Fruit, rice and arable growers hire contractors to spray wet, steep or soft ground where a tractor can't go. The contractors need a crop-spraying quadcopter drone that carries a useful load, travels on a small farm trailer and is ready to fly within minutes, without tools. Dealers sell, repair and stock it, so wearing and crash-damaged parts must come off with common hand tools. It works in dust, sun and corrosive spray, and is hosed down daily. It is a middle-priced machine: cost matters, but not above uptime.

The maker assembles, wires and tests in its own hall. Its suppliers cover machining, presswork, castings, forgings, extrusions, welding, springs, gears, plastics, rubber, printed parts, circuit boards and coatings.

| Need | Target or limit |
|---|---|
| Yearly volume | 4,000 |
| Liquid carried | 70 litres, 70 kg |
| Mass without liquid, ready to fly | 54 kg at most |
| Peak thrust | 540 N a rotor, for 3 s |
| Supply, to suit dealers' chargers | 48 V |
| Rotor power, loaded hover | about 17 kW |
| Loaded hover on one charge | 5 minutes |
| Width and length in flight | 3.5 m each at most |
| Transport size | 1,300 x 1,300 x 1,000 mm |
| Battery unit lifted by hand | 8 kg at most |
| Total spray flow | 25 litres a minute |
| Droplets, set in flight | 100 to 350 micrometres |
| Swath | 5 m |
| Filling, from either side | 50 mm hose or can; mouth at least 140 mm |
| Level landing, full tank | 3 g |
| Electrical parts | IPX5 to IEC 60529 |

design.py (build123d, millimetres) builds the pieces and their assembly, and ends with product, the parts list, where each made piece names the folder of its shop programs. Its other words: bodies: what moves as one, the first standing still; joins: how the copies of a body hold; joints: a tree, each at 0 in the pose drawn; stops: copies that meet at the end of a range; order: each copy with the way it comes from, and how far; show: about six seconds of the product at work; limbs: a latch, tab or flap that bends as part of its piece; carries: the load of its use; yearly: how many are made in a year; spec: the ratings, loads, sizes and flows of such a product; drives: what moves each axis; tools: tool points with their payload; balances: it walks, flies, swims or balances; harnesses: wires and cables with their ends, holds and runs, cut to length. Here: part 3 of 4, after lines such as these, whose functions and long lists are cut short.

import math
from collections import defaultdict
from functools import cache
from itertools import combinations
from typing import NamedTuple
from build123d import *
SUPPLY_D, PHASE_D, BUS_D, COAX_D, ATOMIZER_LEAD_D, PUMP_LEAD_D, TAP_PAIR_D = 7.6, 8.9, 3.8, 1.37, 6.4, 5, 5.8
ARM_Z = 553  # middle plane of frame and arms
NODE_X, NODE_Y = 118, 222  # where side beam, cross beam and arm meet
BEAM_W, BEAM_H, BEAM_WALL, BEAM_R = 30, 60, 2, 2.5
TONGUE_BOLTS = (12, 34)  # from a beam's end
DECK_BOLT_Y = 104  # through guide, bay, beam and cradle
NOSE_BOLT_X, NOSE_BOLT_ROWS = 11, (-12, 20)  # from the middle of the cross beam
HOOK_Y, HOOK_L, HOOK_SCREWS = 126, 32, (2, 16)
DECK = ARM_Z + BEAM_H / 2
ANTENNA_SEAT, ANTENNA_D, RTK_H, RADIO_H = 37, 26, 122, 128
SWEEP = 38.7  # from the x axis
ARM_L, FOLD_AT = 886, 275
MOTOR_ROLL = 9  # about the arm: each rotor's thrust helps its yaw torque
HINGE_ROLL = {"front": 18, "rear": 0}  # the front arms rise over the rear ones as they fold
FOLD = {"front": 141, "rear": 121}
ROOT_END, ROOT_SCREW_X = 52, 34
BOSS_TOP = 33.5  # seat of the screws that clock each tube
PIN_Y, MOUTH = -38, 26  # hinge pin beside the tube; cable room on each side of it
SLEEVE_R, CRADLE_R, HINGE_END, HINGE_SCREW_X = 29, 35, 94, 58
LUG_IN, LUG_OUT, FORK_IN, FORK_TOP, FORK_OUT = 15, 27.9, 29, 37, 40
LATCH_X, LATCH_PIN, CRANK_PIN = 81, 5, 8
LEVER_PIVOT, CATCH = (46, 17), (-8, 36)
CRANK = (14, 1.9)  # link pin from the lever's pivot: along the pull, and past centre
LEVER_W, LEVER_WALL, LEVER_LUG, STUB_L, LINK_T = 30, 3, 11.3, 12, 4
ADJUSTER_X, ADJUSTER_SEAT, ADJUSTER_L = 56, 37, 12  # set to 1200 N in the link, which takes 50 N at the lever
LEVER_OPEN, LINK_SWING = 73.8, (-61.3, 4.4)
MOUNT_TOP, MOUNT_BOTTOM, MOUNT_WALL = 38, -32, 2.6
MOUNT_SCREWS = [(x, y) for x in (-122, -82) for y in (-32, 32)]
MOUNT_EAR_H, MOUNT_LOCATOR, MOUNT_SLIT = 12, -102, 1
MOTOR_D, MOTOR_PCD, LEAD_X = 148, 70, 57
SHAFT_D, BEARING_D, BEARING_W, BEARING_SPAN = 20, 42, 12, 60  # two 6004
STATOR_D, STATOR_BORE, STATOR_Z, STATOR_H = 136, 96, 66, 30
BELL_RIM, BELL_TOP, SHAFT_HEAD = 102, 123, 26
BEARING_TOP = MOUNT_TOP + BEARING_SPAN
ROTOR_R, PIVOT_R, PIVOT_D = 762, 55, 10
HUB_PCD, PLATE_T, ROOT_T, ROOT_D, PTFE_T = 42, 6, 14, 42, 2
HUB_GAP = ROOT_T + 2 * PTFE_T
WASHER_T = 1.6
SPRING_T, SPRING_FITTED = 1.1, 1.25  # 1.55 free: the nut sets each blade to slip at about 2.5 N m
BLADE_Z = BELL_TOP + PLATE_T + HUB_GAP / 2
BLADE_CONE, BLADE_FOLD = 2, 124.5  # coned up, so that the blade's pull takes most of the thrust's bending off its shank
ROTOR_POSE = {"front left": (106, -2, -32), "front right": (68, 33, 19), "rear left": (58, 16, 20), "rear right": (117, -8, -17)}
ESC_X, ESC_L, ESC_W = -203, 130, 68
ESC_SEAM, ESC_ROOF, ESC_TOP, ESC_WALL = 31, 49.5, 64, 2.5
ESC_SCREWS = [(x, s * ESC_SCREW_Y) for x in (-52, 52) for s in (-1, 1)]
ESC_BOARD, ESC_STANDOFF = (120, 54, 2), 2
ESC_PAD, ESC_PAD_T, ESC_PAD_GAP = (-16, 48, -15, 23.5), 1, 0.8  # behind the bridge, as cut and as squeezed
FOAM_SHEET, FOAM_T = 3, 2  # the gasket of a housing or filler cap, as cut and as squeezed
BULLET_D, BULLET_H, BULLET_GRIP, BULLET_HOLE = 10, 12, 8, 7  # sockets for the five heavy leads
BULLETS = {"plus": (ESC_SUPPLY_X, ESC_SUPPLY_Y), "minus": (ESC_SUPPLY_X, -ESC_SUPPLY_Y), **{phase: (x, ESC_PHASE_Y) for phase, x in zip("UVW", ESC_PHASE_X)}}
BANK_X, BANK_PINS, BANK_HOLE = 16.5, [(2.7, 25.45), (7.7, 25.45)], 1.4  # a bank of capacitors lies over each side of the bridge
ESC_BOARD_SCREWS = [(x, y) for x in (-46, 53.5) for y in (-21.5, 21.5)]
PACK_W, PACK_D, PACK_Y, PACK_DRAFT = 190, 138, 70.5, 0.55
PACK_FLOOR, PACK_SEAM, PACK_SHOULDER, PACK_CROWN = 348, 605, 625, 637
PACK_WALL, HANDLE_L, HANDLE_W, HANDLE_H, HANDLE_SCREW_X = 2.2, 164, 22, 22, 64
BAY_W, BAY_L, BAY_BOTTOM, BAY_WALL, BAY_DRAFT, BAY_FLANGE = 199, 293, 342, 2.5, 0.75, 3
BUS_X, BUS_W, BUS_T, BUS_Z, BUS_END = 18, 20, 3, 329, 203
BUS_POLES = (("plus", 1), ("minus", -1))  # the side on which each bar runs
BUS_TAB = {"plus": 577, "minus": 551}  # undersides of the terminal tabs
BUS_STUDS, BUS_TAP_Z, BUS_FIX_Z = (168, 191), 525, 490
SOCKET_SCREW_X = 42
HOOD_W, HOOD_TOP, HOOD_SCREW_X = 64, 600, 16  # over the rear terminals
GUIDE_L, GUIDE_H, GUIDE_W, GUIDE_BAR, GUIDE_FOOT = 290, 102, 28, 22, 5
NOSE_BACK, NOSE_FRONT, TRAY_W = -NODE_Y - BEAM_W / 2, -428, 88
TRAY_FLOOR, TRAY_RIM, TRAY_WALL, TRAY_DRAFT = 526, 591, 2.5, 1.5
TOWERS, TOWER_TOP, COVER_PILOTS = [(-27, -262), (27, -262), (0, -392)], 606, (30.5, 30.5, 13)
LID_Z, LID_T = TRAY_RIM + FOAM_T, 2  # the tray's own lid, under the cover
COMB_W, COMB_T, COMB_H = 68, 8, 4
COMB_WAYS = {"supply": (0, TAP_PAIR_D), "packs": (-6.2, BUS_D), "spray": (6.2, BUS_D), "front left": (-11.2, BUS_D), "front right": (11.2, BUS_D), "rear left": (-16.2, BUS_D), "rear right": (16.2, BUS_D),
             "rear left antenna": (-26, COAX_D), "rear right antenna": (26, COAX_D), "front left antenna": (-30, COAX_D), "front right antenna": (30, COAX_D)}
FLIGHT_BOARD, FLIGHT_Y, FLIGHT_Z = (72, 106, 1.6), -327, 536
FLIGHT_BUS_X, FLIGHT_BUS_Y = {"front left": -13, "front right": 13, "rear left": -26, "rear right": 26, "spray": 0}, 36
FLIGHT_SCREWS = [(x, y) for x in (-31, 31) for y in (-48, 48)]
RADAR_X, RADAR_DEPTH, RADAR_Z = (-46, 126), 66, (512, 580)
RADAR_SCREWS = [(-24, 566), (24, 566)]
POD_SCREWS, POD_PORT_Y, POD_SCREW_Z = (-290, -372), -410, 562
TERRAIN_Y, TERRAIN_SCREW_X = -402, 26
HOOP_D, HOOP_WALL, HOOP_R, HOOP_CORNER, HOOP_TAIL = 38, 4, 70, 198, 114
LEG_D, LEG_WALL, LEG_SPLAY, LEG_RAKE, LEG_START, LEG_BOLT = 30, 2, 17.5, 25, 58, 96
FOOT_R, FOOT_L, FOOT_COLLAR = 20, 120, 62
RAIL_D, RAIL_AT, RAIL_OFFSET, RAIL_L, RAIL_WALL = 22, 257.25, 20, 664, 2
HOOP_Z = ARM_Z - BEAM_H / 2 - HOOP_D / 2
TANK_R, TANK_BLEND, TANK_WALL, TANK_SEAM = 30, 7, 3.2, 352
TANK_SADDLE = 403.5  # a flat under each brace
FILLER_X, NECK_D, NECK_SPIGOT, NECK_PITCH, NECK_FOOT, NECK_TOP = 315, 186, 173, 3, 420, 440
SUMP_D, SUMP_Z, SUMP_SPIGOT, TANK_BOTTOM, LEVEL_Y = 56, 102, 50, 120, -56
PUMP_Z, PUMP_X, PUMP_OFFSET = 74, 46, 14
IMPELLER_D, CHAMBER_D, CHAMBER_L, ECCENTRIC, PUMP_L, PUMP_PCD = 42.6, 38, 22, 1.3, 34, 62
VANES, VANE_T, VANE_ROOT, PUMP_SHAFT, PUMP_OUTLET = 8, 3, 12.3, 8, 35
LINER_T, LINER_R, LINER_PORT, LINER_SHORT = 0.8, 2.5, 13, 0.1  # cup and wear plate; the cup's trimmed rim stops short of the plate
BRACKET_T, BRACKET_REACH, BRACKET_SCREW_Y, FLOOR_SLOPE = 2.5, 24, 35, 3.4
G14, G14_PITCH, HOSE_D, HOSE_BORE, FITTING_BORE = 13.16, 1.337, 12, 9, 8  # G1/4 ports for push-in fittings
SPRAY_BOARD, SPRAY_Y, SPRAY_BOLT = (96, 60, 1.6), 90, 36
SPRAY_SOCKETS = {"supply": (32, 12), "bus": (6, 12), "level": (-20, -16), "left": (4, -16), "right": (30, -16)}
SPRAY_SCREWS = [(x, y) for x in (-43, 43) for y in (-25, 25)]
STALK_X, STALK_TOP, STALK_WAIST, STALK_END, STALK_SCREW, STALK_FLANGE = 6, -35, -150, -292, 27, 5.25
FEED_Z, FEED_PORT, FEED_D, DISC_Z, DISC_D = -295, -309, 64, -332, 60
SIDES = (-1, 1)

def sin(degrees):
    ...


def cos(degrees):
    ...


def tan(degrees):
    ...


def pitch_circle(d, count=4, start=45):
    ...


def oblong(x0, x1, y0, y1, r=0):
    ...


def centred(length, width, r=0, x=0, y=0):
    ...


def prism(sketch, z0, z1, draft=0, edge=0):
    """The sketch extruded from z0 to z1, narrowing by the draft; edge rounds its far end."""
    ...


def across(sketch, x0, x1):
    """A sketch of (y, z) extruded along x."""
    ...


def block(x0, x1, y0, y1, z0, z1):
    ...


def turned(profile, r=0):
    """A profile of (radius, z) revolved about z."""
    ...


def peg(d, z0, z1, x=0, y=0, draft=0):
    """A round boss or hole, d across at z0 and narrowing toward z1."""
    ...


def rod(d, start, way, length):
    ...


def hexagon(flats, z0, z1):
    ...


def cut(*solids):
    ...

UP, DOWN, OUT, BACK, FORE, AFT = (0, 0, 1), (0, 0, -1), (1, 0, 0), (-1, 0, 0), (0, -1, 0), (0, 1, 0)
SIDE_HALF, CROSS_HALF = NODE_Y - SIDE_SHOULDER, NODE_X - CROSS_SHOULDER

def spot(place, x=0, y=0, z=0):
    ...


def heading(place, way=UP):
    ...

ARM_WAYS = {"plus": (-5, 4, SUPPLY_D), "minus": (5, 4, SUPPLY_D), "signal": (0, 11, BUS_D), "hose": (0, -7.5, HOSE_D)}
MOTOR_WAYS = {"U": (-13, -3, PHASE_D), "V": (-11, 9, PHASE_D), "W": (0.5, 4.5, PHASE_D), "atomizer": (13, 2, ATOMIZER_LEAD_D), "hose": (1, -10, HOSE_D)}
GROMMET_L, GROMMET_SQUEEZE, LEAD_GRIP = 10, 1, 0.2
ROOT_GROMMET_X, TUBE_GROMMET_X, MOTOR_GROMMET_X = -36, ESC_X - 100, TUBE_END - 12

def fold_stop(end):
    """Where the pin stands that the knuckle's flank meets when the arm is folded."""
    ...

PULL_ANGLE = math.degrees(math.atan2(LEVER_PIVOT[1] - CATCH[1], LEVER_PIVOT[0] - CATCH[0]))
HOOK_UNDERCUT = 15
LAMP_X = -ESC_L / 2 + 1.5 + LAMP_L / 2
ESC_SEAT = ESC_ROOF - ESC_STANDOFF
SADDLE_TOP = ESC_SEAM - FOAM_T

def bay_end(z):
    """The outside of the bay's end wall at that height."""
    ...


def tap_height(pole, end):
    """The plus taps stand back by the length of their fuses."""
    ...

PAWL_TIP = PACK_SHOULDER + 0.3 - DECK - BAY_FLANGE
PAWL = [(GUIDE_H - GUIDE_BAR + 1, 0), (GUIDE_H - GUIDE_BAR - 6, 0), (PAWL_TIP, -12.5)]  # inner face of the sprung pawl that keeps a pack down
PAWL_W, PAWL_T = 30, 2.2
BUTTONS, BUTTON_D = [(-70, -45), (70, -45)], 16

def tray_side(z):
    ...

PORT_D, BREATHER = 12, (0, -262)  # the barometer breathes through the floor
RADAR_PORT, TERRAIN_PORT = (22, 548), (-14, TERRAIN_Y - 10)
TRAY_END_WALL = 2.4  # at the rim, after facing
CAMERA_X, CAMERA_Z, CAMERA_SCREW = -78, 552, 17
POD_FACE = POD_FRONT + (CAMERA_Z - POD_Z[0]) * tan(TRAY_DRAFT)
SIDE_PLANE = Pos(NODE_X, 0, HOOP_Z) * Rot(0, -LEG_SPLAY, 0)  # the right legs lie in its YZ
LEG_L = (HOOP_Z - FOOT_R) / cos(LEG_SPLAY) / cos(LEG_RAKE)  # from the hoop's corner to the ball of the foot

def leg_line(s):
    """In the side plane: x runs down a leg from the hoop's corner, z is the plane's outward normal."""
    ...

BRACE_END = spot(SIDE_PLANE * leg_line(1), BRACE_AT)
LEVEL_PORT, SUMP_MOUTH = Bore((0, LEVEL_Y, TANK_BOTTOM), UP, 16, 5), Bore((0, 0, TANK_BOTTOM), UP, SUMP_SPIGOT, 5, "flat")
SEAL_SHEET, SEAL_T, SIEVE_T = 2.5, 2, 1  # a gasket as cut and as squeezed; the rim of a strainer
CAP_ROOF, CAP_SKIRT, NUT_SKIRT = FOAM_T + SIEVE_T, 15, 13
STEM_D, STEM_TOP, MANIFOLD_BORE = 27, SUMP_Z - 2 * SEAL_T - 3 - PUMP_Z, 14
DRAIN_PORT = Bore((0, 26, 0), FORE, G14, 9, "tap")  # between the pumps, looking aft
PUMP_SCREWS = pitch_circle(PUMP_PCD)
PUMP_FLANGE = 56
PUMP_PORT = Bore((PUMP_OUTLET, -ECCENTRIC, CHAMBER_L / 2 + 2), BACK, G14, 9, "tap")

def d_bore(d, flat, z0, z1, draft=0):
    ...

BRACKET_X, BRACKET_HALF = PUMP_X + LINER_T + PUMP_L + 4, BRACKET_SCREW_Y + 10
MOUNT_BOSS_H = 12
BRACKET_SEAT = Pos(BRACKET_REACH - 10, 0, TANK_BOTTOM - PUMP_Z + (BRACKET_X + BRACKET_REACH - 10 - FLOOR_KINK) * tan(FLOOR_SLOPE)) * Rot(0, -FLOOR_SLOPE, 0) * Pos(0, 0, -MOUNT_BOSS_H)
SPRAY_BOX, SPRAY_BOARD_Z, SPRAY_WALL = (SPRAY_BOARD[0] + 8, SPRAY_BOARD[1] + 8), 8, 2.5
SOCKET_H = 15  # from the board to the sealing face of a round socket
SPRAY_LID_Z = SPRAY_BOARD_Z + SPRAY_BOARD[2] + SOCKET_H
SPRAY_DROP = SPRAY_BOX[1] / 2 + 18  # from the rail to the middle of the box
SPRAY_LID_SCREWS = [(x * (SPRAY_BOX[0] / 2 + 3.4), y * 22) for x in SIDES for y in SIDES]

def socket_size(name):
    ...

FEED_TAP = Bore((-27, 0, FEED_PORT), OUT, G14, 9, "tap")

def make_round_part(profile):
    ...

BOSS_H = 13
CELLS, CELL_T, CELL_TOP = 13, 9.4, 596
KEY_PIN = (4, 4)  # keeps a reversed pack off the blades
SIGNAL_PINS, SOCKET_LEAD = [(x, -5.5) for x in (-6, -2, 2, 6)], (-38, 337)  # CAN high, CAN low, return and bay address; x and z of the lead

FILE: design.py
def make_cell_module():
    """Thirteen pouch cells on a base that holds the management board and the blade contacts."""
    floor = PACK_FLOOR + PACK_WALL
    with BuildPart() as module:
        add([prism(centred(176, 124, 12), floor, floor + 28), prism(centred(60, 20, 3), PACK_FLOOR, floor + 1)])
        add([prism(centred(168, CELL_T - 0.8, 3, 0, (k - CELLS // 2) * CELL_T), floor + 27, CELL_TOP - 3) for k in range(CELLS)])
        add(prism(centred(178, 126, 12), CELL_TOP - 4, CELL_TOP))
        cut(*(prism(centred(16, 3, 0, s * BUS_X), PACK_FLOOR, PACK_FLOOR + 22) for s in SIDES), peg(5.4, PACK_FLOOR, PACK_FLOOR + 27, *KEY_PIN))
        cut(*(peg(1.5, PACK_FLOOR, PACK_FLOOR + 14, *at) for at in SIGNAL_PINS))
    return module.part


def make_battery_socket():
    base = BUS_Z + BUS_T
    with BuildPart() as socket:
        add([prism(centred(96, 30, 4), base, BAY_BOTTOM), prism(centred(61, 21, 3), base, PACK_FLOOR - 0.5)])
        add([prism(centred(16, 3, 0, s * BUS_X), BAY_BOTTOM, PACK_FLOOR + 20, edge=1) for s in SIDES])
        add([peg(5, BAY_BOTTOM, PACK_FLOOR + 25, *KEY_PIN, 1), *(peg(1.5, BAY_BOTTOM, PACK_FLOOR + 12, *at) for at in SIGNAL_PINS)])
        cut(*(peg(6, base, base + 11, s * BUS_X) for s in SIDES), *(peg(4, base, BAY_BOTTOM, s * SOCKET_SCREW_X) for s in SIDES))
    return socket.part


def make_capacitor_bank():
    """Six cans side by side on a laminated bus; z = 0 is the board's face."""
    y = BANK_PINS[0][1]
    with BuildPart() as bank:
        add([block(-31.5, 31.5, y - 1, y + 1, 2.6, 12.6), *(rod(10, (10.5 * (k - 2.5), y - 1, 7.6), FORE, 12.5) for k in range(6))])
        add([pin for at in BANK_PINS for pin in (peg(1.9, 0, 3, *at), peg(BANK_HOLE - 0.1, -ESC_BOARD[2], 0, *at))])
    return bank.part


def make_bullet_socket(pin):
    """z = 0 is the board's face."""
    stub, r = BULLET_HOLE / 2 - 0.05, BULLET_D / 2
    return make_round_part([(0, -ESC_BOARD[2]), (stub, -ESC_BOARD[2]), (stub, 0), (r, 0), (r, BULLET_H), (pin / 2 + 0.4, BULLET_H), (pin / 2, BULLET_H - 0.6), (pin / 2, 1), (0, 1)])


SOCKET_NOSE, SOCKET_PITCH = 13, 1


def make_round_socket(d):
    """IEC 61076-2, M8 or M12; z = 0 is the board's face."""
    # Its contacts, and the O-ring in its shoulder, aren't drawn
    r, top = d / 2, SOCKET_H + SOCKET_NOSE
    return make_round_part([(0, 0), (r, 0), (r, SOCKET_H - 4), (r + 2.5, SOCKET_H - 4), (r + 2.5, SOCKET_H), (r, SOCKET_H), (r, top), (r - 1.2, top), (r - 1.2, top - 2), (0, top - 2)])


def make_socket_nut(d):
    with BuildPart() as nut:
        add(hexagon(d + 3, 0, 2.8))
        cut(peg(d, 0, 2.8))
    return nut.part


def make_sealing_plug(d):
    r = d / 2
    return make_round_part([(0, 0), (r - 0.6, 0), (r, 1.5), (r, GROMMET_L), (r + 1, GROMMET_L), (r + 1, GROMMET_L + 2), (0, GROMMET_L + 2)])


POWER_LUG, TAP_LUG, FUSED_LUG = (6, 1.5, 8.4, 21), (4, 0.8, 3.6, 11), (4, 0.8, 7, 26)  # screw, palm, barrel, length from the hole


def make_lug(d, t, barrel_d, length):
    with BuildPart() as lug:
        add([prism(oblong(-d, 1.8 * d, -d, d, d - 1), 0, t), rod(barrel_d, (1.4 * d, 0, barrel_d / 2 + 0.1), OUT, length - 1.4 * d)])
        cut(peg(d + 0.4, 0, t))
    return lug.part


def make_antenna(height):
    r = ANTENNA_D / 2
    return make_round_part([(0, -9), (3, -9), (3, 0), (r - 1, 0), (r - 1, 18), (r - 3, 22), (r - 3, 48), (r, 56), (r - 0.5, height - 6), (r - 2, height - 2), (r - 5, height), (0, height)])


def make_forward_radar():
    low, high = RADAR_Z
    with BuildPart() as radar:
        add(block(*RADAR_X, NOSE_FRONT - RADAR_DEPTH, NOSE_FRONT - 12, low, high))
        fillet(radar.edges().filter_by(Axis.X).group_by(Axis.Y)[0], 24)
        fillet(radar.faces().sort_by(Axis.X)[-1].edges(), 3)
        add(across(oblong(NOSE_FRONT - 14, NOSE_FRONT, low - 1.5, high + 1.5, 3), *RADAR_X))
        cut(*(rod(5, (x, NOSE_FRONT, z), FORE, 12) for x, z in RADAR_SCREWS))
    return radar.part


def make_pilot_camera():
    """Looks along -y, with a lamp over the lens."""
    with BuildPart() as camera:
        add(Plane.XZ * prism(centred(58, 50, 7, 0, -3), 0, 36, 3, 4))
        add([rod(20, (0, -35, -12), FORE, 4), rod(14, (0, -35, 9), FORE, 3)])
        cut(rod(14, (0, -38, -12), FORE, 2), *(rod(4, (s * CAMERA_SCREW, 0, 0), FORE, 10) for s in SIDES))
    return camera.part


def make_terrain_radar():
    with BuildPart() as radar:
        add(prism(centred(72, 44, 7), 0, -22, 4, 4))
        cut(*(peg(4.5, 0, -22, s * TERRAIN_SCREW_X) for s in SIDES))
    return radar.part


def make_level_sensor():
    with BuildPart() as sensor:
        add([peg(G14, 0, -9), hexagon(19, 0, 7), peg(18, 7, 26)])
    return sensor.part


def make_hose_fitting():
    with BuildPart() as fitting:
        add([peg(G14, 0, -7), hexagon(20, 0, 5.5), peg(19.8, 5.5, 23), peg(17, 23, 26)])
        cut(peg(FITTING_BORE, -7, 26))
    return fitting.part


ELBOW_MOUTH, PUSH_IN, DRIP_VALVE_L = (30, 0, 17.5), 20, 52


def make_hose_elbow():
    x, _, z = ELBOW_MOUTH
    with BuildPart() as elbow:
        add([peg(G14, 0, -7), hexagon(16, 0, 5.5), peg(15, 5.5, z), rod(21, (-9, 0, z), OUT, x + 6), rod(17, ELBOW_MOUTH, BACK, 3)])
        cut(peg(HOSE_BORE + 0.4, -7, z + 5), rod(HOSE_BORE, (0, 0, z), OUT, x), rod(HOSE_D, ELBOW_MOUTH, BACK, PUSH_IN))
    return elbow.part


def make_drip_valve():
    """Opens at 0.2 bar, ten times the head of a full tank: a stopped pump neither drips nor siphons."""
    # Its poppet and spring aren't drawn
    r, bore, top = HOSE_D / 2, FITTING_BORE / 2, DRIP_VALVE_L
    return make_round_part([(bore, -PUSH_IN), (r, -PUSH_IN), (r, 3), (11, 6), (11, top - 3), (8.5, top - 3), (8.5, top), (bore, top)])


def make_drain_valve():
    """Shut, with its handle across the flow; a hose goes on its tail."""
    # Its ball isn't drawn
    with BuildPart() as valve:
        add([peg(G14, 0, -7), hexagon(17, 0, 8), peg(18, 8, 24), peg(10, 24, 46)])
        add([rod(6, (0, 0, 16), OUT, 13), block(12, 15, -12, 12, 12, 20)])
        cut(peg(FITTING_BORE, -7, 10), peg(7, 22, 46))
    return valve.part


PUMP_MOTOR_L, ATOMIZER_MOTOR_L = 76, 60


def make_pump_motor():
    with BuildPart() as motor:
        add([prism(centred(PUMP_FLANGE, PUMP_FLANGE, 6), 0, 4), turned([(0, 0), (24, 0), (24, PUMP_MOTOR_L - 3), (21, PUMP_MOTOR_L), (0, PUMP_MOTOR_L)])])
        cut(peg(PUMP_SHAFT, 0, 40), *(peg(4.5, 0, 4, x, y) for x, y in PUMP_SCREWS))
    return motor.part


def make_pump_shaft():
    with BuildPart() as shaft:
        add([peg(PUMP_SHAFT, CHAMBER_L - PUMP_L, 40), d_bore(PUMP_SHAFT, PUMP_SHAFT / 2 - 1, 2 - PUMP_L, 0)])
    return shaft.part


def make_atomizer_motor():
    with BuildPart() as motor:
        add([peg(FEED_D, FEED_Z, STALK_END), peg(36, STALK_END, STALK_END + ATOMIZER_MOTOR_L)])
        cut(peg(6, FEED_Z, FEED_Z + 30), *(peg(4, FEED_Z, STALK_END, 0, s * STALK_SCREW) for s in SIDES))
    return motor.part


def make_atomizer_shaft():
    with BuildPart() as shaft:
        add([peg(6, DISC_Z + 10, FEED_Z + 30), d_bore(5, 2, DISC_Z + 1, DISC_Z + 11), peg(4, DISC_Z - 7, DISC_Z + 1)])
    return shaft.part


# ======================================================================= Places, bodies and order of assembly

PLACES, BODIES, TERMINALS = defaultdict(list), defaultdict(list, frame=[]), defaultdict(dict)
ORDER, JOINS, JOINTS, STOPS, DRIVES, LIMBS = [], [], [], [], [], []
HOME, FLIP = Location(), Rot(180, 0, 0)
# Screws in tapped metal go in with threadlocker, which isn't listed as a join
# Bolts through open beams and tubes work in shear; their lock nuts are drawn up to 3 N m only, which the walls bear


def copy(piece, place, body="frame"):
    PLACES[piece].append(place)
    name = f"{piece}-{len(PLACES[piece])}"
    BODIES[body].append(name)
    return name


def step(steps, names, way, travel, aside=None):
    """aside: a second move, across the first, for what comes in from the side."""
    first = [travel * v for v in way]
    way_in = {"path": [first, list(aside)]} if aside else {"from": way, "travel": travel}
    steps.append({"put": names, **way_in} if any("put" in s for s in steps) else {"put": names})


def put(steps, piece, place, way=None, travel=60, body="frame"):
    """One copy; it comes along its own z unless a way is given."""
    name = copy(piece, place, body)
    step(steps, [name], way or heading(place), travel)
    return name


def put_all(steps, piece, places, travel=25, body="frame", aside=None):
    """Like fasteners, each coming along its own z."""
    ways = defaultdict(list)
    for place in places:
        ways[heading(place)].append(copy(piece, place, body))
    for way, names in ways.items():
        step(steps, names, way, travel, aside)
    return [name for names in ways.values() for name in names]


def put_group(steps, name, own_steps, way, travel):
    steps.append({"group": name, "steps": own_steps})
    step(steps, [f"@{name}"], way, travel)


def mould_over(steps, insert, piece, place, body="frame"):
    inner, outer = (put(steps, name, place, body=body) for name in (insert, piece))
    JOINS.append([outer, inner, "overmould"])
    return outer


def bolt(steps, screw, places, grip, body="frame", aside=None):
    """Screws through a grip, each with its lock nut."""
    d, length = screw.rpartition("M")[2].split("x")
    put_all(steps, screw, places, int(length) + 2, body)
    put_all(steps, f"Lock nut M{d}", [p * Pos(0, 0, -grip) * FLIP for p in places], int(length) - grip + 2, body, aside)


def facing(at, way):
    return Location(Plane(at, z_dir=way))


def half_turn(side):
    return Rot(0, 0, 90 - 90 * side)


def hinge(name, on, moves, place, way=UP, **more):
    JOINTS.append({"name": name, "type": "hinge", "on": on, "moves": moves, "at": spot(place), "axis": heading(place, way), **more})


class Arm(NamedTuple):
    name: str
    end: str
    side: int
    hand: int  # 1 where the clamp lies on the arm's +y side; those rotors turn clockwise
    root: Location
    fold: Location
    motor: Location


def arm_at(end, side):
    fore = -1 if end == "front" else 1
    hand = side * fore
    root = Pos(side * NODE_X, fore * NODE_Y, ARM_Z) * Rot(0, 0, fore * (SWEEP if side > 0 else 180 - SWEEP))
    return Arm(f"{end} {'right' if side > 0 else 'left'}", end, side, hand, root,
               root * Pos(FOLD_AT, 0) * Rot(-hand * HINGE_ROLL[end], 0, 0), root * Pos(ARM_L, 0) * Rot(-hand * MOTOR_ROLL, 0, 0))


ARMS = [arm_at(end, side) for end in ("front", "rear") for side in SIDES]


def fit_frame():
    """Bonded with epoxy in a jig that aims the four roots; once it has cured, the bolts are drawn up to 9 N m on the solid tongues."""
    ends, roots = {}, defaultdict(list)
    for end, fore in (("front", -1), ("rear", 1)):
        steps = ends[end] = []
        beam = put(steps, "Cross beam", Pos(0, fore * NODE_Y, ARM_Z))
        for arm in ARMS:
            if arm.end == end:
                roots[arm.side].append(put(steps, "Arm root" if arm.hand > 0 else "Mirrored arm root", arm.root, (arm.side, 0, 0)))
                JOINS.append([roots[arm.side][-1], beam, "glue"])
        bolt(steps, "Cap screw M6x70", [Pos(s * (CROSS_HALF - t), fore * NODE_Y, DECK) for s in SIDES for t in TONGUE_BOLTS], BEAM_H)
    ORDER.extend(ends["rear"])
    for s in SIDES:
        beam = put(ORDER, "Side beam", Pos(s * NODE_X, 0, ARM_Z) * Rot(0, 0, 90 * s), FORE)
        JOINS.extend([root, beam, "glue"] for root in roots[s])
    put_group(ORDER, "front end", ends["front"], FORE, 60)
    bolt(ORDER, "Cap screw M6x70", [Pos(s * NODE_X, f * (SIDE_HALF - t), DECK) * Pos(0, 0, -BEAM_H) * FLIP for s in SIDES for f in SIDES for t in TONGUE_BOLTS], BEAM_H)
    for s in SIDES:
        for y in (-HOOK_Y, HOOK_Y):
            put(ORDER, "Strap hook", Pos(s * (NODE_X + BEAM_W / 2), y, ARM_Z) * Rot(0, 0, -90 * s), (s, 0, 0), 20)
        put_all(ORDER, "Tapping screw 4.2x9.5", [facing((s * (NODE_X + BEAM_W / 2 + 3), y, ARM_Z + z), (s, 0, 0)) for y in (-HOOK_Y, HOOK_Y) for z in HOOK_SCREWS])


def fit_terminal(name, pole, seat, lug, size, screw, aside=None):
    """A crimped lug, screwed down on a busbar."""
    place, (d, t, barrel_d, length) = Location(seat), size
    TERMINALS[name][pole] = {"on": f"{pole.title()} busbar-1", "drawn": put_all(ORDER, lug, [place], 14, aside=aside)[0], "by": f"ring M{d}",
                             "at": spot(place, length, 0, barrel_d / 2), "out": heading(place, OUT), "row": heading(place)}
    put_all(ORDER, screw, [place * Pos(0, 0, t)], 20, aside=aside)


def fit_bay():
    steps = []
    put(steps, "Battery bay", HOME)
    for f in SIDES:
        put(steps, "Battery socket", Pos(0, f * PACK_Y), DOWN, 40)
    put_all(steps, "Button screw M4x10", [Pos(s * SOCKET_SCREW_X, f * PACK_Y, BAY_BOTTOM + 3) for s in SIDES for f in SIDES])
    for pole, s in BUS_POLES:
        own = []
        bar = put(own, f"{pole.title()} busbar", Pos(s * BUS_X, 0))
        nuts = put_all(own, "Clinch nut M6", [Pos(s * BUS_X, f * y, BUS_TAB[pole]) * FLIP for f in SIDES for y in BUS_STUDS], 6)
        JOINS.extend([nut, bar, "press"] for nut in nuts)
        put_group(steps, f"{pole} busbar", own, DOWN, 260)
    put_all(steps, "Button screw M6x12", [Pos(s * BUS_X, f * PACK_Y, BUS_Z) * FLIP for s in SIDES for f in SIDES])
    for pole, s in BUS_POLES:
        JOINS.extend([boot, f"{pole.title()} busbar-1", "glue"] for boot in put_all(steps, "Screw boot", [Pos(s * BUS_X, f * PACK_Y, BUS_Z) * FLIP for f in SIDES], 8))
    bolt(steps, "Button screw M4x12", [facing((s * BUS_X, f * (bay_end(BUS_FIX_Z) - BAY_WALL), BUS_FIX_Z), (0, -f, tan(BAY_DRAFT))) for s in SIDES for f in SIDES], BAY_WALL + BUS_T)
    put_group(ORDER, "battery bay", steps, UP, 280)
    for name, f in (("flight", -1), ("spray", 1)):
        for pole, s in BUS_POLES:
            z = tap_height(pole, f)
            inward, *lug = (0, "Fused lug", FUSED_LUG) if pole == "plus" else (1, "Tap lug", TAP_LUG)
            seat = Plane((s * BUS_X, f * (bay_end(z) + BUS_T), z), x_dir=(inward, -sin(BAY_DRAFT), -f * cos(BAY_DRAFT)), z_dir=(0, f * cos(BAY_DRAFT), -sin(BAY_DRAFT)))
            fit_terminal(name, pole, seat, *lug, "Button screw M4x6", (0, 0, -220))
    for s, pack in ((-1, "front"), (1, "rear")):
        place = half_turn(s) * Location(Plane((NODE_X - GUIDE_W / 2, 0, DECK + BAY_FLANGE), x_dir=AFT, z_dir=OUT))
        guide = put(ORDER, "Battery guide", place, UP, 20)
        LIMBS.append({"name": f"{pack} pawl", "of": guide, "box": [[PACK_Y - PAWL_W, PAWL_TIP - 2, -15], [PACK_Y + PAWL_W, PAWL[1][0] + 4, 5]],
                      "at": spot(place, PACK_Y, PAWL[1][0] + 4, PAWL_T / 2), "axis": heading(place, BACK), "range": [0, 7]})


RAIL_PLACE = SIDE_PLANE * Location(Plane((RAIL_OFFSET, 0, -RAIL_AT * cos(LEG_RAKE)), x_dir=AFT, z_dir=OUT))
SPRAY_PLACE = RAIL_PLACE * Pos(SPRAY_Y, -SPRAY_DROP, RAIL_D / 2)
LEG_PLACES = [half_turn(s) * SIDE_PLANE * leg_line(f) for s in SIDES for f in SIDES]
PUMP_PLACES = {name: Location(Plane((s * (PUMP_X + LINER_T), PUMP_OFFSET, PUMP_Z), x_dir=AFT, z_dir=(s, 0, 0))) for name, s in (("left", -1), ("right", 1))}
BRACKET_PLACES = {name: Pos(s * BRACKET_X, PUMP_OFFSET, PUMP_Z) * half_turn(s) for name, s in (("left", -1), ("right", 1))}

def fit_pump(steps, name):
    place, body = PUMP_PLACES[name], f"{name} impeller"
    back, inward = place * Pos(0, 0, PUMP_L), heading(place, DOWN)
    own, rotor = [], []
    housing = mould_over(own, "Pump liner", "Pump housing", place)
    JOINS.append([put(own, "Shaft seal", back * Pos(0, 0, -8), travel=12), housing, "press"])
    motor = [copy("Pump motor", back), copy("Pump shaft", back, body)]
    step(own, motor, heading(place), 40)
    mould_over(rotor, "Impeller hub", "Impeller", place * Pos(0, 0, 0.05), body)  # the liner bends its vanes, which are drawn as moulded
    put_group(own, body, rotor, inward, 30)
    put(own, "Pump O-ring", place * Pos(0, 0, 0.75), inward, 10)
    put(own, "Wear plate", place * Pos(0, 0, -LINER_T), inward, 10)
    put(own, "Hose fitting", place * facing(PUMP_PORT.at, OUT) * Rot(0, 0, 30), travel=12)
    put(steps, "Inlet O-ring", place * Pos(-PUMP_OFFSET, 0, -LINER_T - 0.55), travel=10)
    put_group(steps, f"{name} pump", own, heading(place), 20)
    put(steps, "Pump bracket", BRACKET_PLACES[name], travel=20)
    for x, y in PUMP_SCREWS:
        under = 4 + BRACKET_T * (spot(back, x, y)[2] > PUMP_Z)
        bolt(steps, "Cap screw M4x50", [back * Pos(x, y, under)], under + PUMP_L + LINER_T + 3)
    hinge(f"{name} pump", "frame", body, back)
    DRIVES.append({"joint": f"{name} pump", "by": motor, "rated": 0.42, "peak": 0.9, "speed": 21600})  # 5.5 ml a turn, less slip: 15 l/min at 1.1 bar


def fit_filler(steps, name, s):
    neck, body = Pos(s * FILLER_X, 0, NECK_TOP), f"{name} cap"
    JOINS.append([put(steps, "Filler neck", neck, travel=10), "Tank-1", "weld"])  # a spin weld
    put(steps, "Filler strainer", neck)
    own = []
    cap = put(own, "Filler cap", neck, body=body)
    JOINS.append([put(own, "Cap gasket", neck * Pos(0, 0, CAP_ROOF - FOAM_SHEET), DOWN, 25, body), cap, "press"])
    vent = put(own, "Cap vent", neck * Pos(0, 0, CAP_ROOF + 3), travel=15, body=body)
    JOINS.append([vent, cap, "weld"])  # an ultrasonic weld
    JOINS.append([put(own, "Vent valve", neck * Pos(0, 0, CAP_ROOF + 3), DOWN, 40, body), vent, "snap"])
    put_group(steps, body, own, UP, 20)
    JOINTS.append({"name": body, "type": "screw", "on": "frame", "moves": body, "at": spot(neck), "axis": UP, "pitch": NECK_PITCH, "range": [0, 1800], "comes_out": True})


def fit_cradle():
    steps = []
    hoops = [put(steps, "Cradle hoop", half_turn(-1) * SIDE_PLANE)]
    braces = [put(steps, "Cradle brace", half_turn(f) * Pos(0, *BRACE_END[1:]), OUT, 20) for f in SIDES]
    hoops.append(put(steps, "Cradle hoop", SIDE_PLANE, OUT, 20))
    JOINS.extend([brace, hoop, "weld"] for brace in braces for hoop in hoops)  # TIG
    pads = [put(steps, "Tank pad", half_turn(f) * Pos(0, BRACE_END[1], TANK_SADDLE + TANK_R), DOWN, 15) for f in SIDES]
    JOINS.extend([pad, brace, "glue"] for pad, brace in zip(pads, braces))
    put_group(ORDER, "cradle", steps, DOWN, 30)
    put_all(ORDER, "Cap screw M6x120", [Pos(s * NODE_X, f * DECK_BOLT_Y, HOOP_Z - HOOP_D / 2) * FLIP for s in SIDES for f in SIDES], 125)
    for s in SIDES:
        put_all(ORDER, "Lock nut M6", [Pos(s * NODE_X, f * DECK_BOLT_Y, DECK + BAY_FLANGE + GUIDE_FOOT - 0.1) for f in SIDES], 17, aside=(s * 90, 0, 0))


SOCKET_PIECES = {"supply": "Supply socket", "bus": "Bus socket", "level": "Level socket", "left": "Pump socket", "right": "Pump socket"}
SPRAY_FACE = SPRAY_PLACE * Pos(0, 0, SPRAY_BOARD_Z + SPRAY_BOARD[2])


def fit_spray_box(steps):
    own, top = [], SPRAY_PLACE * Pos(0, 0, SPRAY_LID_Z + SPRAY_WALL)
    put(steps, "Spray box", SPRAY_PLACE, travel=20)
    bolt(steps, "Button screw M4x30", [RAIL_PLACE * Pos(SPRAY_Y + s * SPRAY_BOLT, 0, -RAIL_D / 2) * FLIP for s in SIDES], RAIL_D + 3)
    board = put(own, "Spray board", SPRAY_PLACE * Pos(0, 0, SPRAY_BOARD_Z))
    for name, at in SPRAY_SOCKETS.items():
        contact = put(own, SOCKET_PIECES[name], SPRAY_FACE * Pos(*at), travel=20)
        JOINS.append([contact, board, "solder"])
        TERMINALS["spray box"][name] = {"on": contact, "at": spot(SPRAY_FACE, *at, SOCKET_H + SOCKET_NOSE), "out": heading(SPRAY_FACE), "row": AFT}
    put_group(steps, "spray board", own, heading(SPRAY_FACE), 25)
    put_all(steps, "Tapping screw 2.9x6.5", [SPRAY_FACE * Pos(x, y) for x, y in SPRAY_SCREWS])
    put(steps, "Spray gasket", SPRAY_PLACE * Pos(0, 0, SPRAY_LID_Z - FOAM_T), travel=25)
    put(steps, "Spray lid", SPRAY_PLACE * Pos(0, 0, SPRAY_LID_Z), travel=25)
    put_all(steps, "Tapping screw 2.9x9.5", [top * Pos(x, y) for x, y in SPRAY_LID_SCREWS])
    for name, at in SPRAY_SOCKETS.items():
        put(steps, f"Socket nut M{socket_size(name)}", top * Pos(*at), travel=15)


def fit_tank():
    steps, pumps = [], []
    tank = put(steps, "Tank", HOME)
    JOINS.append([put(steps, "Sensor boss", facing(LEVEL_PORT.at, DOWN), travel=8), tank, "weld"])  # a spin weld
    put(steps, "Level sensor", facing(LEVEL_PORT.at, DOWN) * Pos(0, 0, BOSS_H), travel=15)
    JOINS.append([put(steps, "Sump neck", Pos(0, 0, SUMP_Z) * FLIP, travel=8), tank, "weld"])  # a spin weld
    seats = [place * BRACKET_SEAT * Pos(0, s * BRACKET_SCREW_Y) * FLIP for place in BRACKET_PLACES.values() for s in SIDES]
    JOINS.extend([boss, tank, "weld"] for boss in put_all(steps, "Mounting boss", [seat * Pos(0, 0, -MOUNT_BOSS_H) for seat in seats], 8))  # spin welds
    sump = Pos(0, 0, SUMP_Z - SEAL_T)
    # The pumps are built on the bench, and go up without turning: only the outlet nut turns
    put(pumps, "Manifold", Pos(0, 0, PUMP_Z))
    put(pumps, "Drain valve", Location(Plane((0, DRAIN_PORT.at[1], PUMP_Z), x_dir=DOWN, z_dir=AFT)), travel=12)
    for name, s in (("left", -1), ("right", 1)):
        fit_pump(pumps, name)
        fit_filler(steps, name, s)
    put(pumps, "Stem gasket", Pos(0, 0, PUMP_Z + STEM_TOP), travel=30)
    put(pumps, "Outlet nut", Pos(0, 0, SUMP_Z), travel=35)
    put(pumps, "Suction filter", sump)
    put(pumps, "Sump gasket", sump, travel=45)
    put_group(steps, "pumps", pumps, DOWN, 45)
    put_all(steps, "Wide washer", [seat * Pos(0, 0, BRACKET_T) for seat in seats], 70)
    put_all(steps, "Button screw M6x12", [seat * Pos(0, 0, BRACKET_T + WASHER_T) for seat in seats], 75)
    put_group(ORDER, "tank", steps, DOWN, 150)

    for place in LEG_PLACES:
        leg = put(ORDER, "Leg", place, heading(place, OUT))
        JOINS.append([put(ORDER, "Foot", place * facing((LEG_L, 0, 0), BACK), heading(place, OUT), FOOT_L + 5), leg, "press"])  # stretched on
        bolt(ORDER, "Cap screw M6x45", [place * Pos(LEG_BOLT, 0, HOOP_D / 2)], HOOP_D, aside=(0, math.copysign(120, place.position.Y), 0))
    steps = []
    rails = [put(steps, "Tank rail", RAIL_PLACE)]
    fit_spray_box(steps)
    put_group(ORDER, "right rail", steps, OUT, 260)
    rails.append(put(ORDER, "Tank rail", half_turn(-1) * RAIL_PLACE, BACK, 260))
    bolt(ORDER, "Cap screw M6x55", [p * Pos(RAIL_AT, 0, RAIL_OFFSET + RAIL_D / 2) for p in LEG_PLACES], RAIL_OFFSET + (RAIL_D + LEG_D) / 2)
    for rail, s in zip(rails, (1, -1)):
        plugs = put_all(ORDER, "Rail plug", [half_turn(s) * RAIL_PLACE * facing((f * RAIL_L / 2, 0, 0), (f, 0, 0)) for f in SIDES], 14)
        JOINS.extend([[tank, rail, "rests"], *([plug, rail, "press"] for plug in plugs)])  # the pads press it down on them, and the legs shut it in


def fit_fold(arm):
    body, outward = f"{arm.name} arm", heading(arm.root, OUT)
    halves = arm.fold if arm.hand > 0 else arm.fold * FLIP
    latch = arm.fold * Pos(LATCH_X, 0) * half_turn(arm.hand)
    lever_place = latch * Pos(0, *LEVER_PIVOT) * Rot(PULL_ANGLE, 0, 0)
    root = f"{'Arm root' if arm.hand > 0 else 'Mirrored arm root'}-{1 if arm.end == 'front' else 2}"

    def clock(steps, place, x, on="frame"):
        put_all(steps, "Button screw M6x10", [place * turn * Pos(x, 0, BOSS_TOP) for turn in (HOME, FLIP)], 14, on)

    def pin(steps, d, length, place, y, z, on):
        return put(steps, f"Dowel {d}x{length}", place * facing((-length / 2, y, z), OUT), travel=length + 6, body=on)

    def seal(steps, piece, place, x, seat, ways, travel, on):
        """A grommet; in the front arms, which carry no atomizer, plugs fill its spare holes."""
        own, face = [], place * Location(Plane.YZ.offset(x - GROMMET_L / 2))
        grommet = put(own, piece, face, body=on)
        for y, z, d in (ways[name] for name in ("hose", "atomizer") if name in ways and arm.end == "front"):
            JOINS.append([put(own, f"Sealing plug {d}", face * Pos(y, z), travel=15, body=on), grommet, "press"])
        put_group(steps, f"{arm.name} {piece.lower()}", own, heading(face), travel)
        JOINS.append([grommet, seat, "press"])

    seal(ORDER, "Root grommet", arm.root, ROOT_GROMMET_X, root, ARM_WAYS, 100, "frame")
    inner = put(ORDER, f"{arm.name.capitalize() if arm.end == 'front' else 'Rear'} inner tube", arm.root, outward, 65)
    clock(ORDER, arm.root, ROOT_SCREW_X)
    steps, clamp = [], []
    fork = put(steps, "Hinge fork", halves)
    for turn in (HOME, FLIP):
        JOINS.append([put(steps, "Hinge bush", halves * Pos(0, PIN_Y) * turn * Pos(0, 0, -FORK_IN), travel=12), fork, "press"])
    adjuster = put(steps, "Set screw M8x12", halves * facing((ADJUSTER_X, SLEEVE_R + ADJUSTER_L, 0), AFT), travel=18)
    put(steps, "Thin nut M8", halves * facing((ADJUSTER_X, ADJUSTER_SEAT, 0), AFT), travel=18)
    stop = put(steps, "Dowel 8x70", halves * Pos(*fold_stop(arm.end), -35), travel=75)
    lever = put(clamp, "Clamp lever", lever_place, body=f"{arm.name} lever")
    link = put(clamp, "Clamp link", lever_place * Location(Plane.YZ), heading(lever_place, DOWN), 30, f"{arm.name} link")
    crank = pin(clamp, CRANK_PIN, LEVER_W, lever_place, *CRANK, f"{arm.name} lever")
    put_group(ORDER, f"{arm.name} fork", steps, outward, 65)
    clock(ORDER, arm.fold, -HINGE_SCREW_X)

    steps = []
    outer = put(steps, f"{'Right' if arm.side > 0 else 'Left'} outer tube", arm.motor, body=body)
    seal(steps, "Tube grommet", arm.motor, TUBE_GROMMET_X, outer, ARM_WAYS, 250, body)
    seal(steps, "Motor grommet", arm.motor, MOTOR_GROMMET_X, outer, MOTOR_WAYS, 25, body)
    knuckle = put(steps, "Hinge knuckle", halves, heading(arm.root, BACK), 65, body)
    clock(steps, arm.fold, HINGE_SCREW_X, body)
    catch = pin(steps, LATCH_PIN, 16, latch, *CATCH, body)
    put_group(ORDER, body, steps, heading(halves, FORE), 90)
    under = arm.fold * Pos(0, arm.hand * PIN_Y, -FORK_OUT)
    put(ORDER, "Hinge screw", under, travel=100)
    put(ORDER, "Washer M8", under * FLIP, travel=16)
    put(ORDER, "Lock nut M8", under * Pos(0, 0, -WASHER_T) * FLIP, travel=16)
    put_group(ORDER, f"{arm.name} clamp", clamp, heading(lever_place, (0, -sin(HOOK_UNDERCUT), cos(HOOK_UNDERCUT))), 40)
    # Two stub pins, so that the link passes between them as it goes over centre
    JOINS.extend([stub, fork, "press"] for stub in put_all(ORDER, "Dowel 5x12", [lever_place * facing((s * (LEVER_W / 2 - STUB_L), 0, 0), (s, 0, 0)) for s in SIDES], 14))
    JOINS.extend([[inner, root, "glue"], [inner, fork, "glue"], [outer, knuckle, "glue"], [stop, fork, "press"], [catch, knuckle, "press"], [crank, lever, "press"]])

    hinge(f"{arm.name} clamp", "frame", f"{arm.name} lever", lever_place, BACK, range=[0, LEVER_OPEN], holds_by=[link, catch])
    hinge(f"{arm.name} link", f"{arm.name} lever", f"{arm.name} link", lever_place * Pos(0, *CRANK), BACK, range=LINK_SWING, after={f"{arm.name} clamp": LEVER_OPEN}, holds_by="hand")
    # Link and catch hold the open arm; a strap from the hooks, not drawn, holds the folded one
    hinge(f"{arm.name} fold", "frame", body, halves * Pos(0, PIN_Y), DOWN, range=[0, FOLD[arm.end]], after={f"{arm.name} clamp": LEVER_OPEN, **stowed(arm)}, holds_by=[link, catch])
    STOPS.extend({"joint": f"{arm.name} {joint}", "at": at, "between": pair} for joint, at, *pair in (
        ("fold", 0, knuckle, adjuster), ("fold", FOLD[arm.end], knuckle, stop), ("clamp", 0, lever, fork), ("clamp", LEVER_OPEN, crank, fork),
        ("link", LINK_SWING[0], link, catch), ("link", LINK_SWING[1], link, lever)))
    return outer


def stowed(arm):
    """The hub across the arm, and both blades laid back along it."""
    hub, *lags = ROTOR_POSE[arm.name]
    return {f"{arm.name} rotor": 90 - hub, f"{arm.name} blade 1": 90 - lags[0], f"{arm.name} blade 2": -90 - lags[1]}


def board_place(arm):
    """The board hangs under the case's roof, parts down."""
    return arm.motor * Pos(ESC_X, 0, ESC_SEAT) * FLIP


def fit_controller(arm, tube):
    body, place = f"{arm.name} arm", arm.motor * Pos(ESC_X, 0)
    saddle = put(ORDER, "Controller saddle", place, travel=30, body=body)
    gasket = put(ORDER, "Controller gasket", place * Pos(0, 0, SADDLE_TOP), travel=10, body=body)
    JOINS.extend([[saddle, tube, "glue"], [gasket, saddle, "glue"]])  # a bead of sealant round each spout; the foam is self-adhesive
    steps, own = [], []
    case = put(steps, "Controller case", place, body=body)
    JOINS.append([put(steps, "Lamp lens", place * Pos(LAMP_X, 0, ESC_ROOF + ESC_WALL), travel=10, body=body), case, "glue"])
    put(steps, "Thermal pad", board_place(arm) * Pos(0, 0, -ESC_PAD_GAP), travel=25, body=body)
    board, face = put(own, "Controller board", board_place(arm), body=body), board_place(arm) * Pos(0, 0, ESC_BOARD[2])
    JOINS.extend([bank, board, "solder"] for bank in put_all(own, "Capacitor bank", [face * Pos(BANK_X, 0) * half_turn(s) for s in SIDES], body=body))
    for name, at in BULLETS.items():  # the plus socket is the smaller, so that the supply can't be reversed
        contact = put(own, f"Bullet socket {7 if name == 'plus' else 8}", face * Pos(*at), travel=15, body=body)
        JOINS.append([contact, board, "solder"])
        TERMINALS[arm.name][f"{name} plug"] = {"on": contact, "by": "bullet", "at": spot(face, *at, BULLET_H - BULLET_GRIP), "out": heading(face)}
    put_group(steps, f"{arm.name} board", own, heading(face), 25)
    put_all(steps, "Cap screw M3x8", [face * Pos(x, y) for x, y in ESC_BOARD_SCREWS], body=body)
    put_group(ORDER, f"{arm.name} controller", steps, heading(place), 20)
    for x, _ in ESC_SCREWS[::2]:
        put(ORDER, "Controller strap", place * Pos(x, 0), heading(place, DOWN), 30, body)
    put_all(ORDER, "Cap screw M4x45", [place * Pos(x, y, -4) * FLIP for x, y in ESC_SCREWS], 50, body)
    for pole, x in (("plus", BUS_X), ("minus", -BUS_X)):
        far = x * arm.side < 0
        at = (x, math.copysign(BUS_STUDS[far], place.position.Y), BUS_TAB[pole] + BUS_T)
        fit_terminal(arm.name, pole, Plane(at, x_dir=(arm.side, -0.2 * far * math.copysign(1, at[1]), 0), z_dir=UP), "Power lug", POWER_LUG, "Button screw M6x12", (math.copysign(16, x), 0, 0))


def fit_motor(arm, tube):
    body, rotor, place = f"{arm.name} arm", f"{arm.name} rotor", arm.motor
    below = heading(place, DOWN)
    steps, own = [], []
    base = put(steps, "Motor base", place, body=body)
    stator = put(steps, "Stator", place, travel=45, body=body)

    def bearing(z):
        step(steps, [copy("Bearing outer ring", place * Pos(0, 0, z), body), copy("Bearing inner ring", place * Pos(0, 0, z), rotor)], below, 65)

    bearing(BEARING_TOP - BEARING_W)
    put(steps, "Outer spacer", place * Pos(0, 0, MOUNT_TOP + BEARING_W), below, 55, body)
    put(steps, "Inner spacer", place * Pos(0, 0, MOUNT_TOP + BEARING_W), below, 55, rotor)
    bearing(MOUNT_TOP)
    bell = put(own, "Rotor bell", place * Rot(0, 0, ROTOR_POSE[arm.name][0]), body=rotor)
    magnets = put(own, "Magnet ring", place, below, 15, rotor)
    shaft = put(own, "Motor shaft", place, travel=90, body=rotor)
    put_group(steps, f"{arm.name} bell", own, heading(place), 70)
    put(steps, "Retaining washer", place * Pos(0, 0, MOUNT_TOP) * FLIP, travel=10, body=rotor)
    put(steps, "Cap screw M8x20", place * Pos(0, 0, MOUNT_TOP - 2) * FLIP, travel=25, body=rotor)
    mount = put(steps, "Motor mount", place, below, 20, body)
    put_all(steps, "Cap screw M6x16", [place * Pos(x, y, MOUNT_TOP - 4) * FLIP for x, y in pitch_circle(MOTOR_PCD)], 55, body)
    put_group(ORDER, f"{arm.name} motor", steps, heading(place), 40)
    put(ORDER, "Button screw M6x10", place * Pos(MOUNT_LOCATOR, 0, BOSS_TOP), travel=14, body=body)
    fit_controller(arm, tube)  # while the mount is open, so that the slack of the leads can be drawn back

    steps = []
    cap = put(steps, "Mount cap", place * FLIP, body=body)
    if arm.end == "rear":
        fit_atomizer(steps, arm)
    put_group(ORDER, f"{arm.name} mount cap", steps, below, 40)
    put_all(ORDER, "Cap screw M5x25", [place * Pos(x, y, -MOUNT_EAR_H) * FLIP for x, y in MOUNT_SCREWS], 30, body)
    JOINS.extend([[stator, base, "glue"], [magnets, bell, "glue"], [shaft, bell, "press"], [mount, tube, "clamp"], [cap, tube, "clamp"]])
    hinge(rotor, body, rotor, place * Pos(0, 0, STATOR_Z))
    DRIVES.append({"joint": rotor, "by": [stator, magnets], "rated": 26, "peak": 41, "speed": 12000})  # direct: 330 N at 1500 rpm and 24 N m, 540 N at 1920 rpm and 40 N m


def elbow_place(arm):
    return arm.motor * Pos(STALK_X, 0) * Location(Plane(FEED_TAP.at, x_dir=UP, z_dir=BACK))


def fit_atomizer(steps, arm):
    body, disc, place = f"{arm.name} arm", f"{arm.name} disc", arm.motor * Pos(STALK_X, 0)
    below = heading(place, DOWN)
    put(steps, "Stalk pad", place * Pos(0, 0, STALK_TOP), below, 10, body)
    put(steps, "Atomizer stalk", place, below, 10, body)
    for s in SIDES:
        bolt(steps, "Button screw M5x20", [place * Pos(0, s * STALK_SCREW, MOUNT_BOTTOM + MOUNT_WALL)], 10.7, body, heading(place, (0, s * 40, 0)))
    motor = [copy("Atomizer motor", place, body), copy("Atomizer shaft", place, disc)]
    step(steps, motor, below, 50)
    put(steps, "Feed head", place, below, 50, body)
    put_all(steps, "Tapping screw 3.5x16", [place * Pos(0, s * STALK_SCREW, FEED_Z - 3) * FLIP for s in SIDES], 20, body)
    elbow = put(steps, "Hose elbow", elbow_place(arm), travel=12, body=body)
    JOINS.append([put(steps, "Drip valve", elbow_place(arm) * facing(ELBOW_MOUTH, OUT), travel=25, body=body), elbow, "press"])  # the elbow's collet grips its stem
    put(steps, "Spray disc", place * Pos(0, 0, DISC_Z), below, 22, disc)
    put(steps, "Lock nut M4", place * Pos(0, 0, DISC_Z) * FLIP, travel=10, body=disc)
    hinge(f"{arm.name} atomizer", body, disc, place * Pos(0, 0, FEED_Z))
    DRIVES.append({"joint": f"{arm.name} atomizer", "by": motor, "rated": 0.24, "peak": 0.5, "speed": 96000})  # 16000 rpm up to 9 l/min, 10000 rpm at 15


def fit_propeller(arm):
    rotor, (hub_angle, *lags) = f"{arm.name} rotor", ROTOR_POSE[arm.name]
    hub = arm.motor * Pos(0, 0, BELL_TOP) * Rot(0, 0, hub_angle)
    pivots = [hub * Rot(0, 0, a) * Pos(PIVOT_R, 0) for a in (0, 180)]
    steps = []
    put(steps, "Hub plate", hub, body=rotor)
    spacer = put(steps, "Hub spacer", hub * Pos(0, 0, PLATE_T), travel=10, body=rotor)
    for k, (pivot, lag) in enumerate(zip(pivots, lags), 1):
        name, own, hand = f"{arm.name} blade {k}", [], "CW" if arm.hand > 0 else "CCW"
        put(steps, "Blade washer", pivot * Pos(0, 0, PLATE_T), travel=20, body=rotor)
        blade = mould_over(own, f"{hand} spar", f"{hand} blade", pivot * Pos(0, 0, BLADE_Z - BELL_TOP) * Rot(0, 0, lag), name)
        put_group(steps, name, own, heading(pivot), 40)
        washer = put(steps, "Blade washer", pivot * Pos(0, 0, PLATE_T + HUB_GAP - PTFE_T), travel=20, body=rotor)
        hinge(name, rotor, name, pivot * Pos(0, 0, BLADE_Z - BELL_TOP), range=[-BLADE_FOLD - lag, BLADE_FOLD - lag], holds_by=[washer, blade])
        STOPS.extend({"joint": name, "at": s * BLADE_FOLD - lag, "between": [blade, spacer]} for s in SIDES)
    put(steps, "Hub plate", hub * Pos(0, 0, PLATE_T + HUB_GAP), travel=20, body=rotor)
    put_all(steps, "Disc spring", [p * Pos(0, 0, 2 * PLATE_T + HUB_GAP) for p in pivots], 10, rotor)
    put_all(steps, "Blade screw", [p * Pos(0, 0, SPRING_FITTED) for p in pivots], 48, rotor)
    put_all(steps, "Washer M8", [p * FLIP for p in pivots], 16, rotor)
    put_all(steps, "Lock nut M8", [p * Pos(0, 0, -WASHER_T) * FLIP for p in pivots], 16, rotor)
    put_group(ORDER, f"{arm.name} propeller", steps, heading(hub), 30)
    put_all(ORDER, "Cap screw M6x45", [hub * Pos(x, y, 2 * PLATE_T + HUB_GAP) for x, y in pitch_circle(HUB_PCD)], 50, rotor)


CAMERA_PLACE = Pos(CAMERA_X, POD_FACE, CAMERA_Z) * Rot(-TRAY_DRAFT, 0, 0)
COMB_PLACE = Pos(0, NOSE_BACK - 1.2, TRAY_RIM - COMB_H)
PORT_PLACES = [facing((TRAY_WALL - tray_side(POD_SCREW_Z), POD_PORT_Y, POD_SCREW_Z), (1, 0, tan(TRAY_DRAFT))), Pos(*TERRAIN_PORT, TRAY_FLOOR + TRAY_WALL),
               facing((RADAR_PORT[0], NOSE_FRONT + TRAY_END_WALL + (TRAY_RIM - RADAR_PORT[1]) * tan(TRAY_DRAFT), RADAR_PORT[1]), (0, 1, tan(TRAY_DRAFT)))]


def fit_nose():
    """Screws through the tray's walls are bedded in sealant."""
    steps, pod = [], []
    tray = put(steps, "Nose tray", HOME)
    JOINS.extend([grommet, tray, "press"] for grommet in put_all(steps, "Port grommet", PORT_PLACES, 6, aside=(0, 0, 80)))
    JOINS.append([put(steps, "Breather patch", Pos(*BREATHER, TRAY_FLOOR + TRAY_WALL), travel=80), tray, "glue"])
    JOINS.append([put(steps, "Cable comb", COMB_PLACE, travel=15), tray, "glue"])
    put(steps, "Forward radar", HOME, FORE, 20)
    put_all(steps, "Button screw M5x12", [facing((x, NOSE_FRONT + TRAY_END_WALL + (TRAY_RIM - z + 4) * tan(TRAY_DRAFT), z), AFT) for x, z in RADAR_SCREWS], 14)
    put(pod, "Camera pod", HOME)
    put(pod, "Pilot camera", CAMERA_PLACE, FORE, 20)
    put_all(pod, "Button screw M4x10", [CAMERA_PLACE * facing((s * CAMERA_SCREW, 2.5, 0), AFT) for s in SIDES], 12)
    put_group(steps, "camera pod", pod, BACK, 30)
    bolt(steps, "Button screw M4x12", [facing((TRAY_WALL - tray_side(POD_SCREW_Z), y, POD_SCREW_Z), (1, 0, tan(TRAY_DRAFT))) for y in POD_SCREWS], TRAY_WALL + 2.5)
    put(steps, "Flight board", Pos(0, FLIGHT_Y, FLIGHT_Z))
    put_all(steps, "Cap screw M3x6", [Pos(x, FLIGHT_Y + y, FLIGHT_Z + FLIGHT_BOARD[2]) for x, y in FLIGHT_SCREWS], 65)
    put_group(ORDER, "nose", steps, FORE, 30)
    for z in NOSE_BOLT_ROWS:  # the lower row first, while a spanner reaches it from above
        grip = BEAM_WALL + TRAY_END_WALL + (TRAY_RIM - ARM_Z - z + 5) * tan(TRAY_DRAFT)
        places = [facing((s * NOSE_BOLT_X, NOSE_BACK + BEAM_WALL, ARM_Z + z), AFT) for s in SIDES]
        put_all(ORDER, "Cap screw M6x16", places, 48)
        put_all(ORDER, "Lock nut M6", [p * Pos(0, 0, -grip) * FLIP for p in places], 12, aside=(0, 0, 70))


def close_body():
    for arm in ARMS:
        put(ORDER, "RTK antenna" if arm.end == "front" else "Radio antenna", arm.root * Pos(0, 0, ANTENNA_SEAT), travel=12)
    JOINS.append([put(ORDER, "Cable comb", COMB_PLACE * FLIP, UP, 15), "Nose tray-1", "glue"])
    steps = []
    JOINS.append([put(steps, "Tray lid", HOME), put(steps, "Tray gasket", Pos(0, 0, LID_Z - FOAM_SHEET), DOWN, 10), "glue"])
    put_group(ORDER, "tray lid", steps, UP, 20)
    put(ORDER, "Nose cover", HOME, UP, 60)
    put_all(ORDER, "Tapping screw 3.5x16", [Pos(x, y, TOWER_TOP - LID_T - 3) * FLIP for x, y in TOWERS], 100)
    put(ORDER, "Terrain radar", Pos(0, TERRAIN_Y, TRAY_FLOOR), DOWN, 10)
    put_all(ORDER, "Cap screw M4x30", [Pos(s * TERRAIN_SCREW_X, TERRAIN_Y, TRAY_FLOOR - 22) * FLIP for s in SIDES], 32)
    put(ORDER, "Terminal cover", HOME, UP, 20)
    put_all(ORDER, "Tapping screw 4.2x25", [Pos(s * HOOD_SCREW_X, NODE_Y, HOOD_TOP) for s in SIDES], 28)


def fit_pack(name, f):
    body, place = f"{name} pack", Pos(0, f * PACK_Y)
    steps, top = [], []
    case = put(steps, "Pack case", place, body=body)
    cells = put(steps, "Cell module", place, travel=260, body=body)
    lid = put(top, "Pack lid", place, body=body)
    put(top, "Pack handle", place * Pos(0, 0, PACK_CROWN), travel=10, body=body)
    put_all(top, "Tapping screw 4.2x16", [place * Pos(s * HANDLE_SCREW_X, 0, PACK_CROWN - PACK_WALL) * FLIP for s in SIDES], 50, body)
    buttons = put_all(top, "Pack button", [place * Pos(x, y, PACK_CROWN) for x, y in BUTTONS], 15, body)
    put_group(steps, f"{name} pack lid", top, UP, 10)
    put_group(ORDER, body, steps, UP, 350)
    JOINS.extend([[cells, case, "glue"], [lid, case, "weld"], *([button, lid, "glue"] for button in buttons)])  # the cells are potted, and the lid's weld is ultrasonic
    JOINTS.append({"name": body, "type": "slide", "on": "frame", "moves": body, "at": spot(place, 0, 0, PACK_FLOOR), "axis": UP, "range": [0, 350], "comes_out": True,
                   "after": {f"{name} pawl": 7}, "holds_by": "hand"})  # on its way; once it is down, the pawl catches its lid
    STOPS.append({"joint": body, "at": 0, "between": [case, "Battery bay-1"]})


fit_frame()
fit_nose()
fit_bay()
fit_cradle()
for each in ARMS:
    fit_motor(each, fit_fold(each))
close_body()
fit_tank()
for each in ARMS:
    fit_propeller(each)
fit_pack("front", -1)
fit_pack("rear", 1)


# ======================================================================= Wiring and hoses
# 48 V, 360 A in a loaded hover: both packs in parallel, each switched, precharged and protected by its own board, onto the two busbars.
#   Each controller board takes 89 A (98 at its rating) by a 16 mm2 pair and drives its rotor, without encoder or brake, by three 25 mm2 leads.
#   These carry about 150 A with a full tank, and 70 A once it has emptied, within some minutes. All five plug into the board.
#   Peak thrust is allowed for 3 s: 175 A a board, 260 A a phase, 350 A a pack.
#   The rear controller boards each feed an atomizer motor: 8.3 A through a 12 A fuse, with speed command and tacho.
#   Each of the two thin taps has a 10 A fuse at the plus busbar.
#   The spray board takes 6.7 A and feeds each pump motor: 3.3 A through a 5 A fuse, with speed command and tacho. It reads the level sensor at 3.3 V.
#   The flight board takes 0.4 A through a 1 A fuse. It makes 12 V, 1 A for both radars and the camera, and 3.3 V, 0.8 A for itself and its radios.
# Data: three separate CAN buses, one for the four rotors, one for the radars, and one for what gets wet, the spray board and the packs.
#   The camera's H.264 stream goes by USB to the Wi-Fi module and the right mast; the control link has the left one.
# Stop: the remote's motor cut drops RUN and SPRAY, which shuts off every bridge and pump; the packs' buttons cut the 48 V.
#   Each arm's RUN has its own resistor and SPRAY its own pin, so that a short in one lead stops nothing else.

HARNESSES = []
FLIGHT = "Flight board-1"
DRIVE_BUS, SPRAY_BUS, BUS_COLOURS = ("CANH", "CANL", "RUN", "GND"), ("WETH", "WETL", "SPRAY", "GND"), ("yellow", "green", "white", "black")


def harness(name, after, ends, holds, runs, **cores):
    HARNESSES.append({"name": name, **({"after": after} if after else {}), "ends": ends, "holds": holds, "runs": runs, **cores})


def sleeved(*via):
    return {"via": via, "cover": "sleeve"}


def mark(place, at, along, **how):
    return {**how, "at": spot(place, *at), "along": heading(place, along)}


def lead(unit, place, at, out, by="lead", **more):
    return {"on": unit, "by": by, "at": spot(place, *at), "out": heading(place, out), **more}


def socket(board, number, **more):
    return {"board": board, "ref": f"J{number}", **more}


def bus_cable(start, end, nets):
    cores = [[net, str(pin), str(pin), colour, 0.05] for pin, (net, colour) in enumerate(zip(nets, BUS_COLOURS), 1)]
    return [{"kind": f"black {len(nets)}x0.08 screened robot cable", "d": BUS_D, "from": start, "to": end, "cores": cores}]


def unit_cable(start, end, mm2, d, cores):
    """A jacketed lead; each core is (net, pin at both ends, colour, amps)."""
    return {"kind": f"black {len(cores)}x{mm2} PUR cable", "d": d, "from": start, "to": end, "cores": [[net, str(pin), str(pin), colour, amps] for net, pin, colour, amps in cores]}


def flight_socket(name):
    return socket(FLIGHT, 2 + list(FLIGHT_BUS_X).index(name), keyed="by its place in the comb")


def in_comb(name):
    return mark(COMB_PLACE, (COMB_WAYS[name][0], 0, 0), AFT, by="glue", on="Cable comb-1")


def bay_side(s, z, d):
    """Three tapes along the bay's wall."""
    x = s * (BAY_W / 2 - (DECK + BAY_FLANGE - z) * tan(BAY_DRAFT) + d / 2 + 0.3)
    return {name: mark(HOME, (x, y, z), AFT, by="tape", on="Battery bay-1") for name, y in (("fore", -110), ("mid", 0), ("aft", 110))}


def bay_front(x, d):
    """A tape on the bay's front wall, for a lead on its way down to the side."""
    return {"front": mark(HOME, (x, -bay_end(ARM_Z - 18) - d / 2 - 0.3, ARM_Z - 18), (math.copysign(0.35, x), 0, -1), by="tape", on="Battery bay-1")}


ALONG_BAY = ["fore", 111, "mid", 111, "aft"]
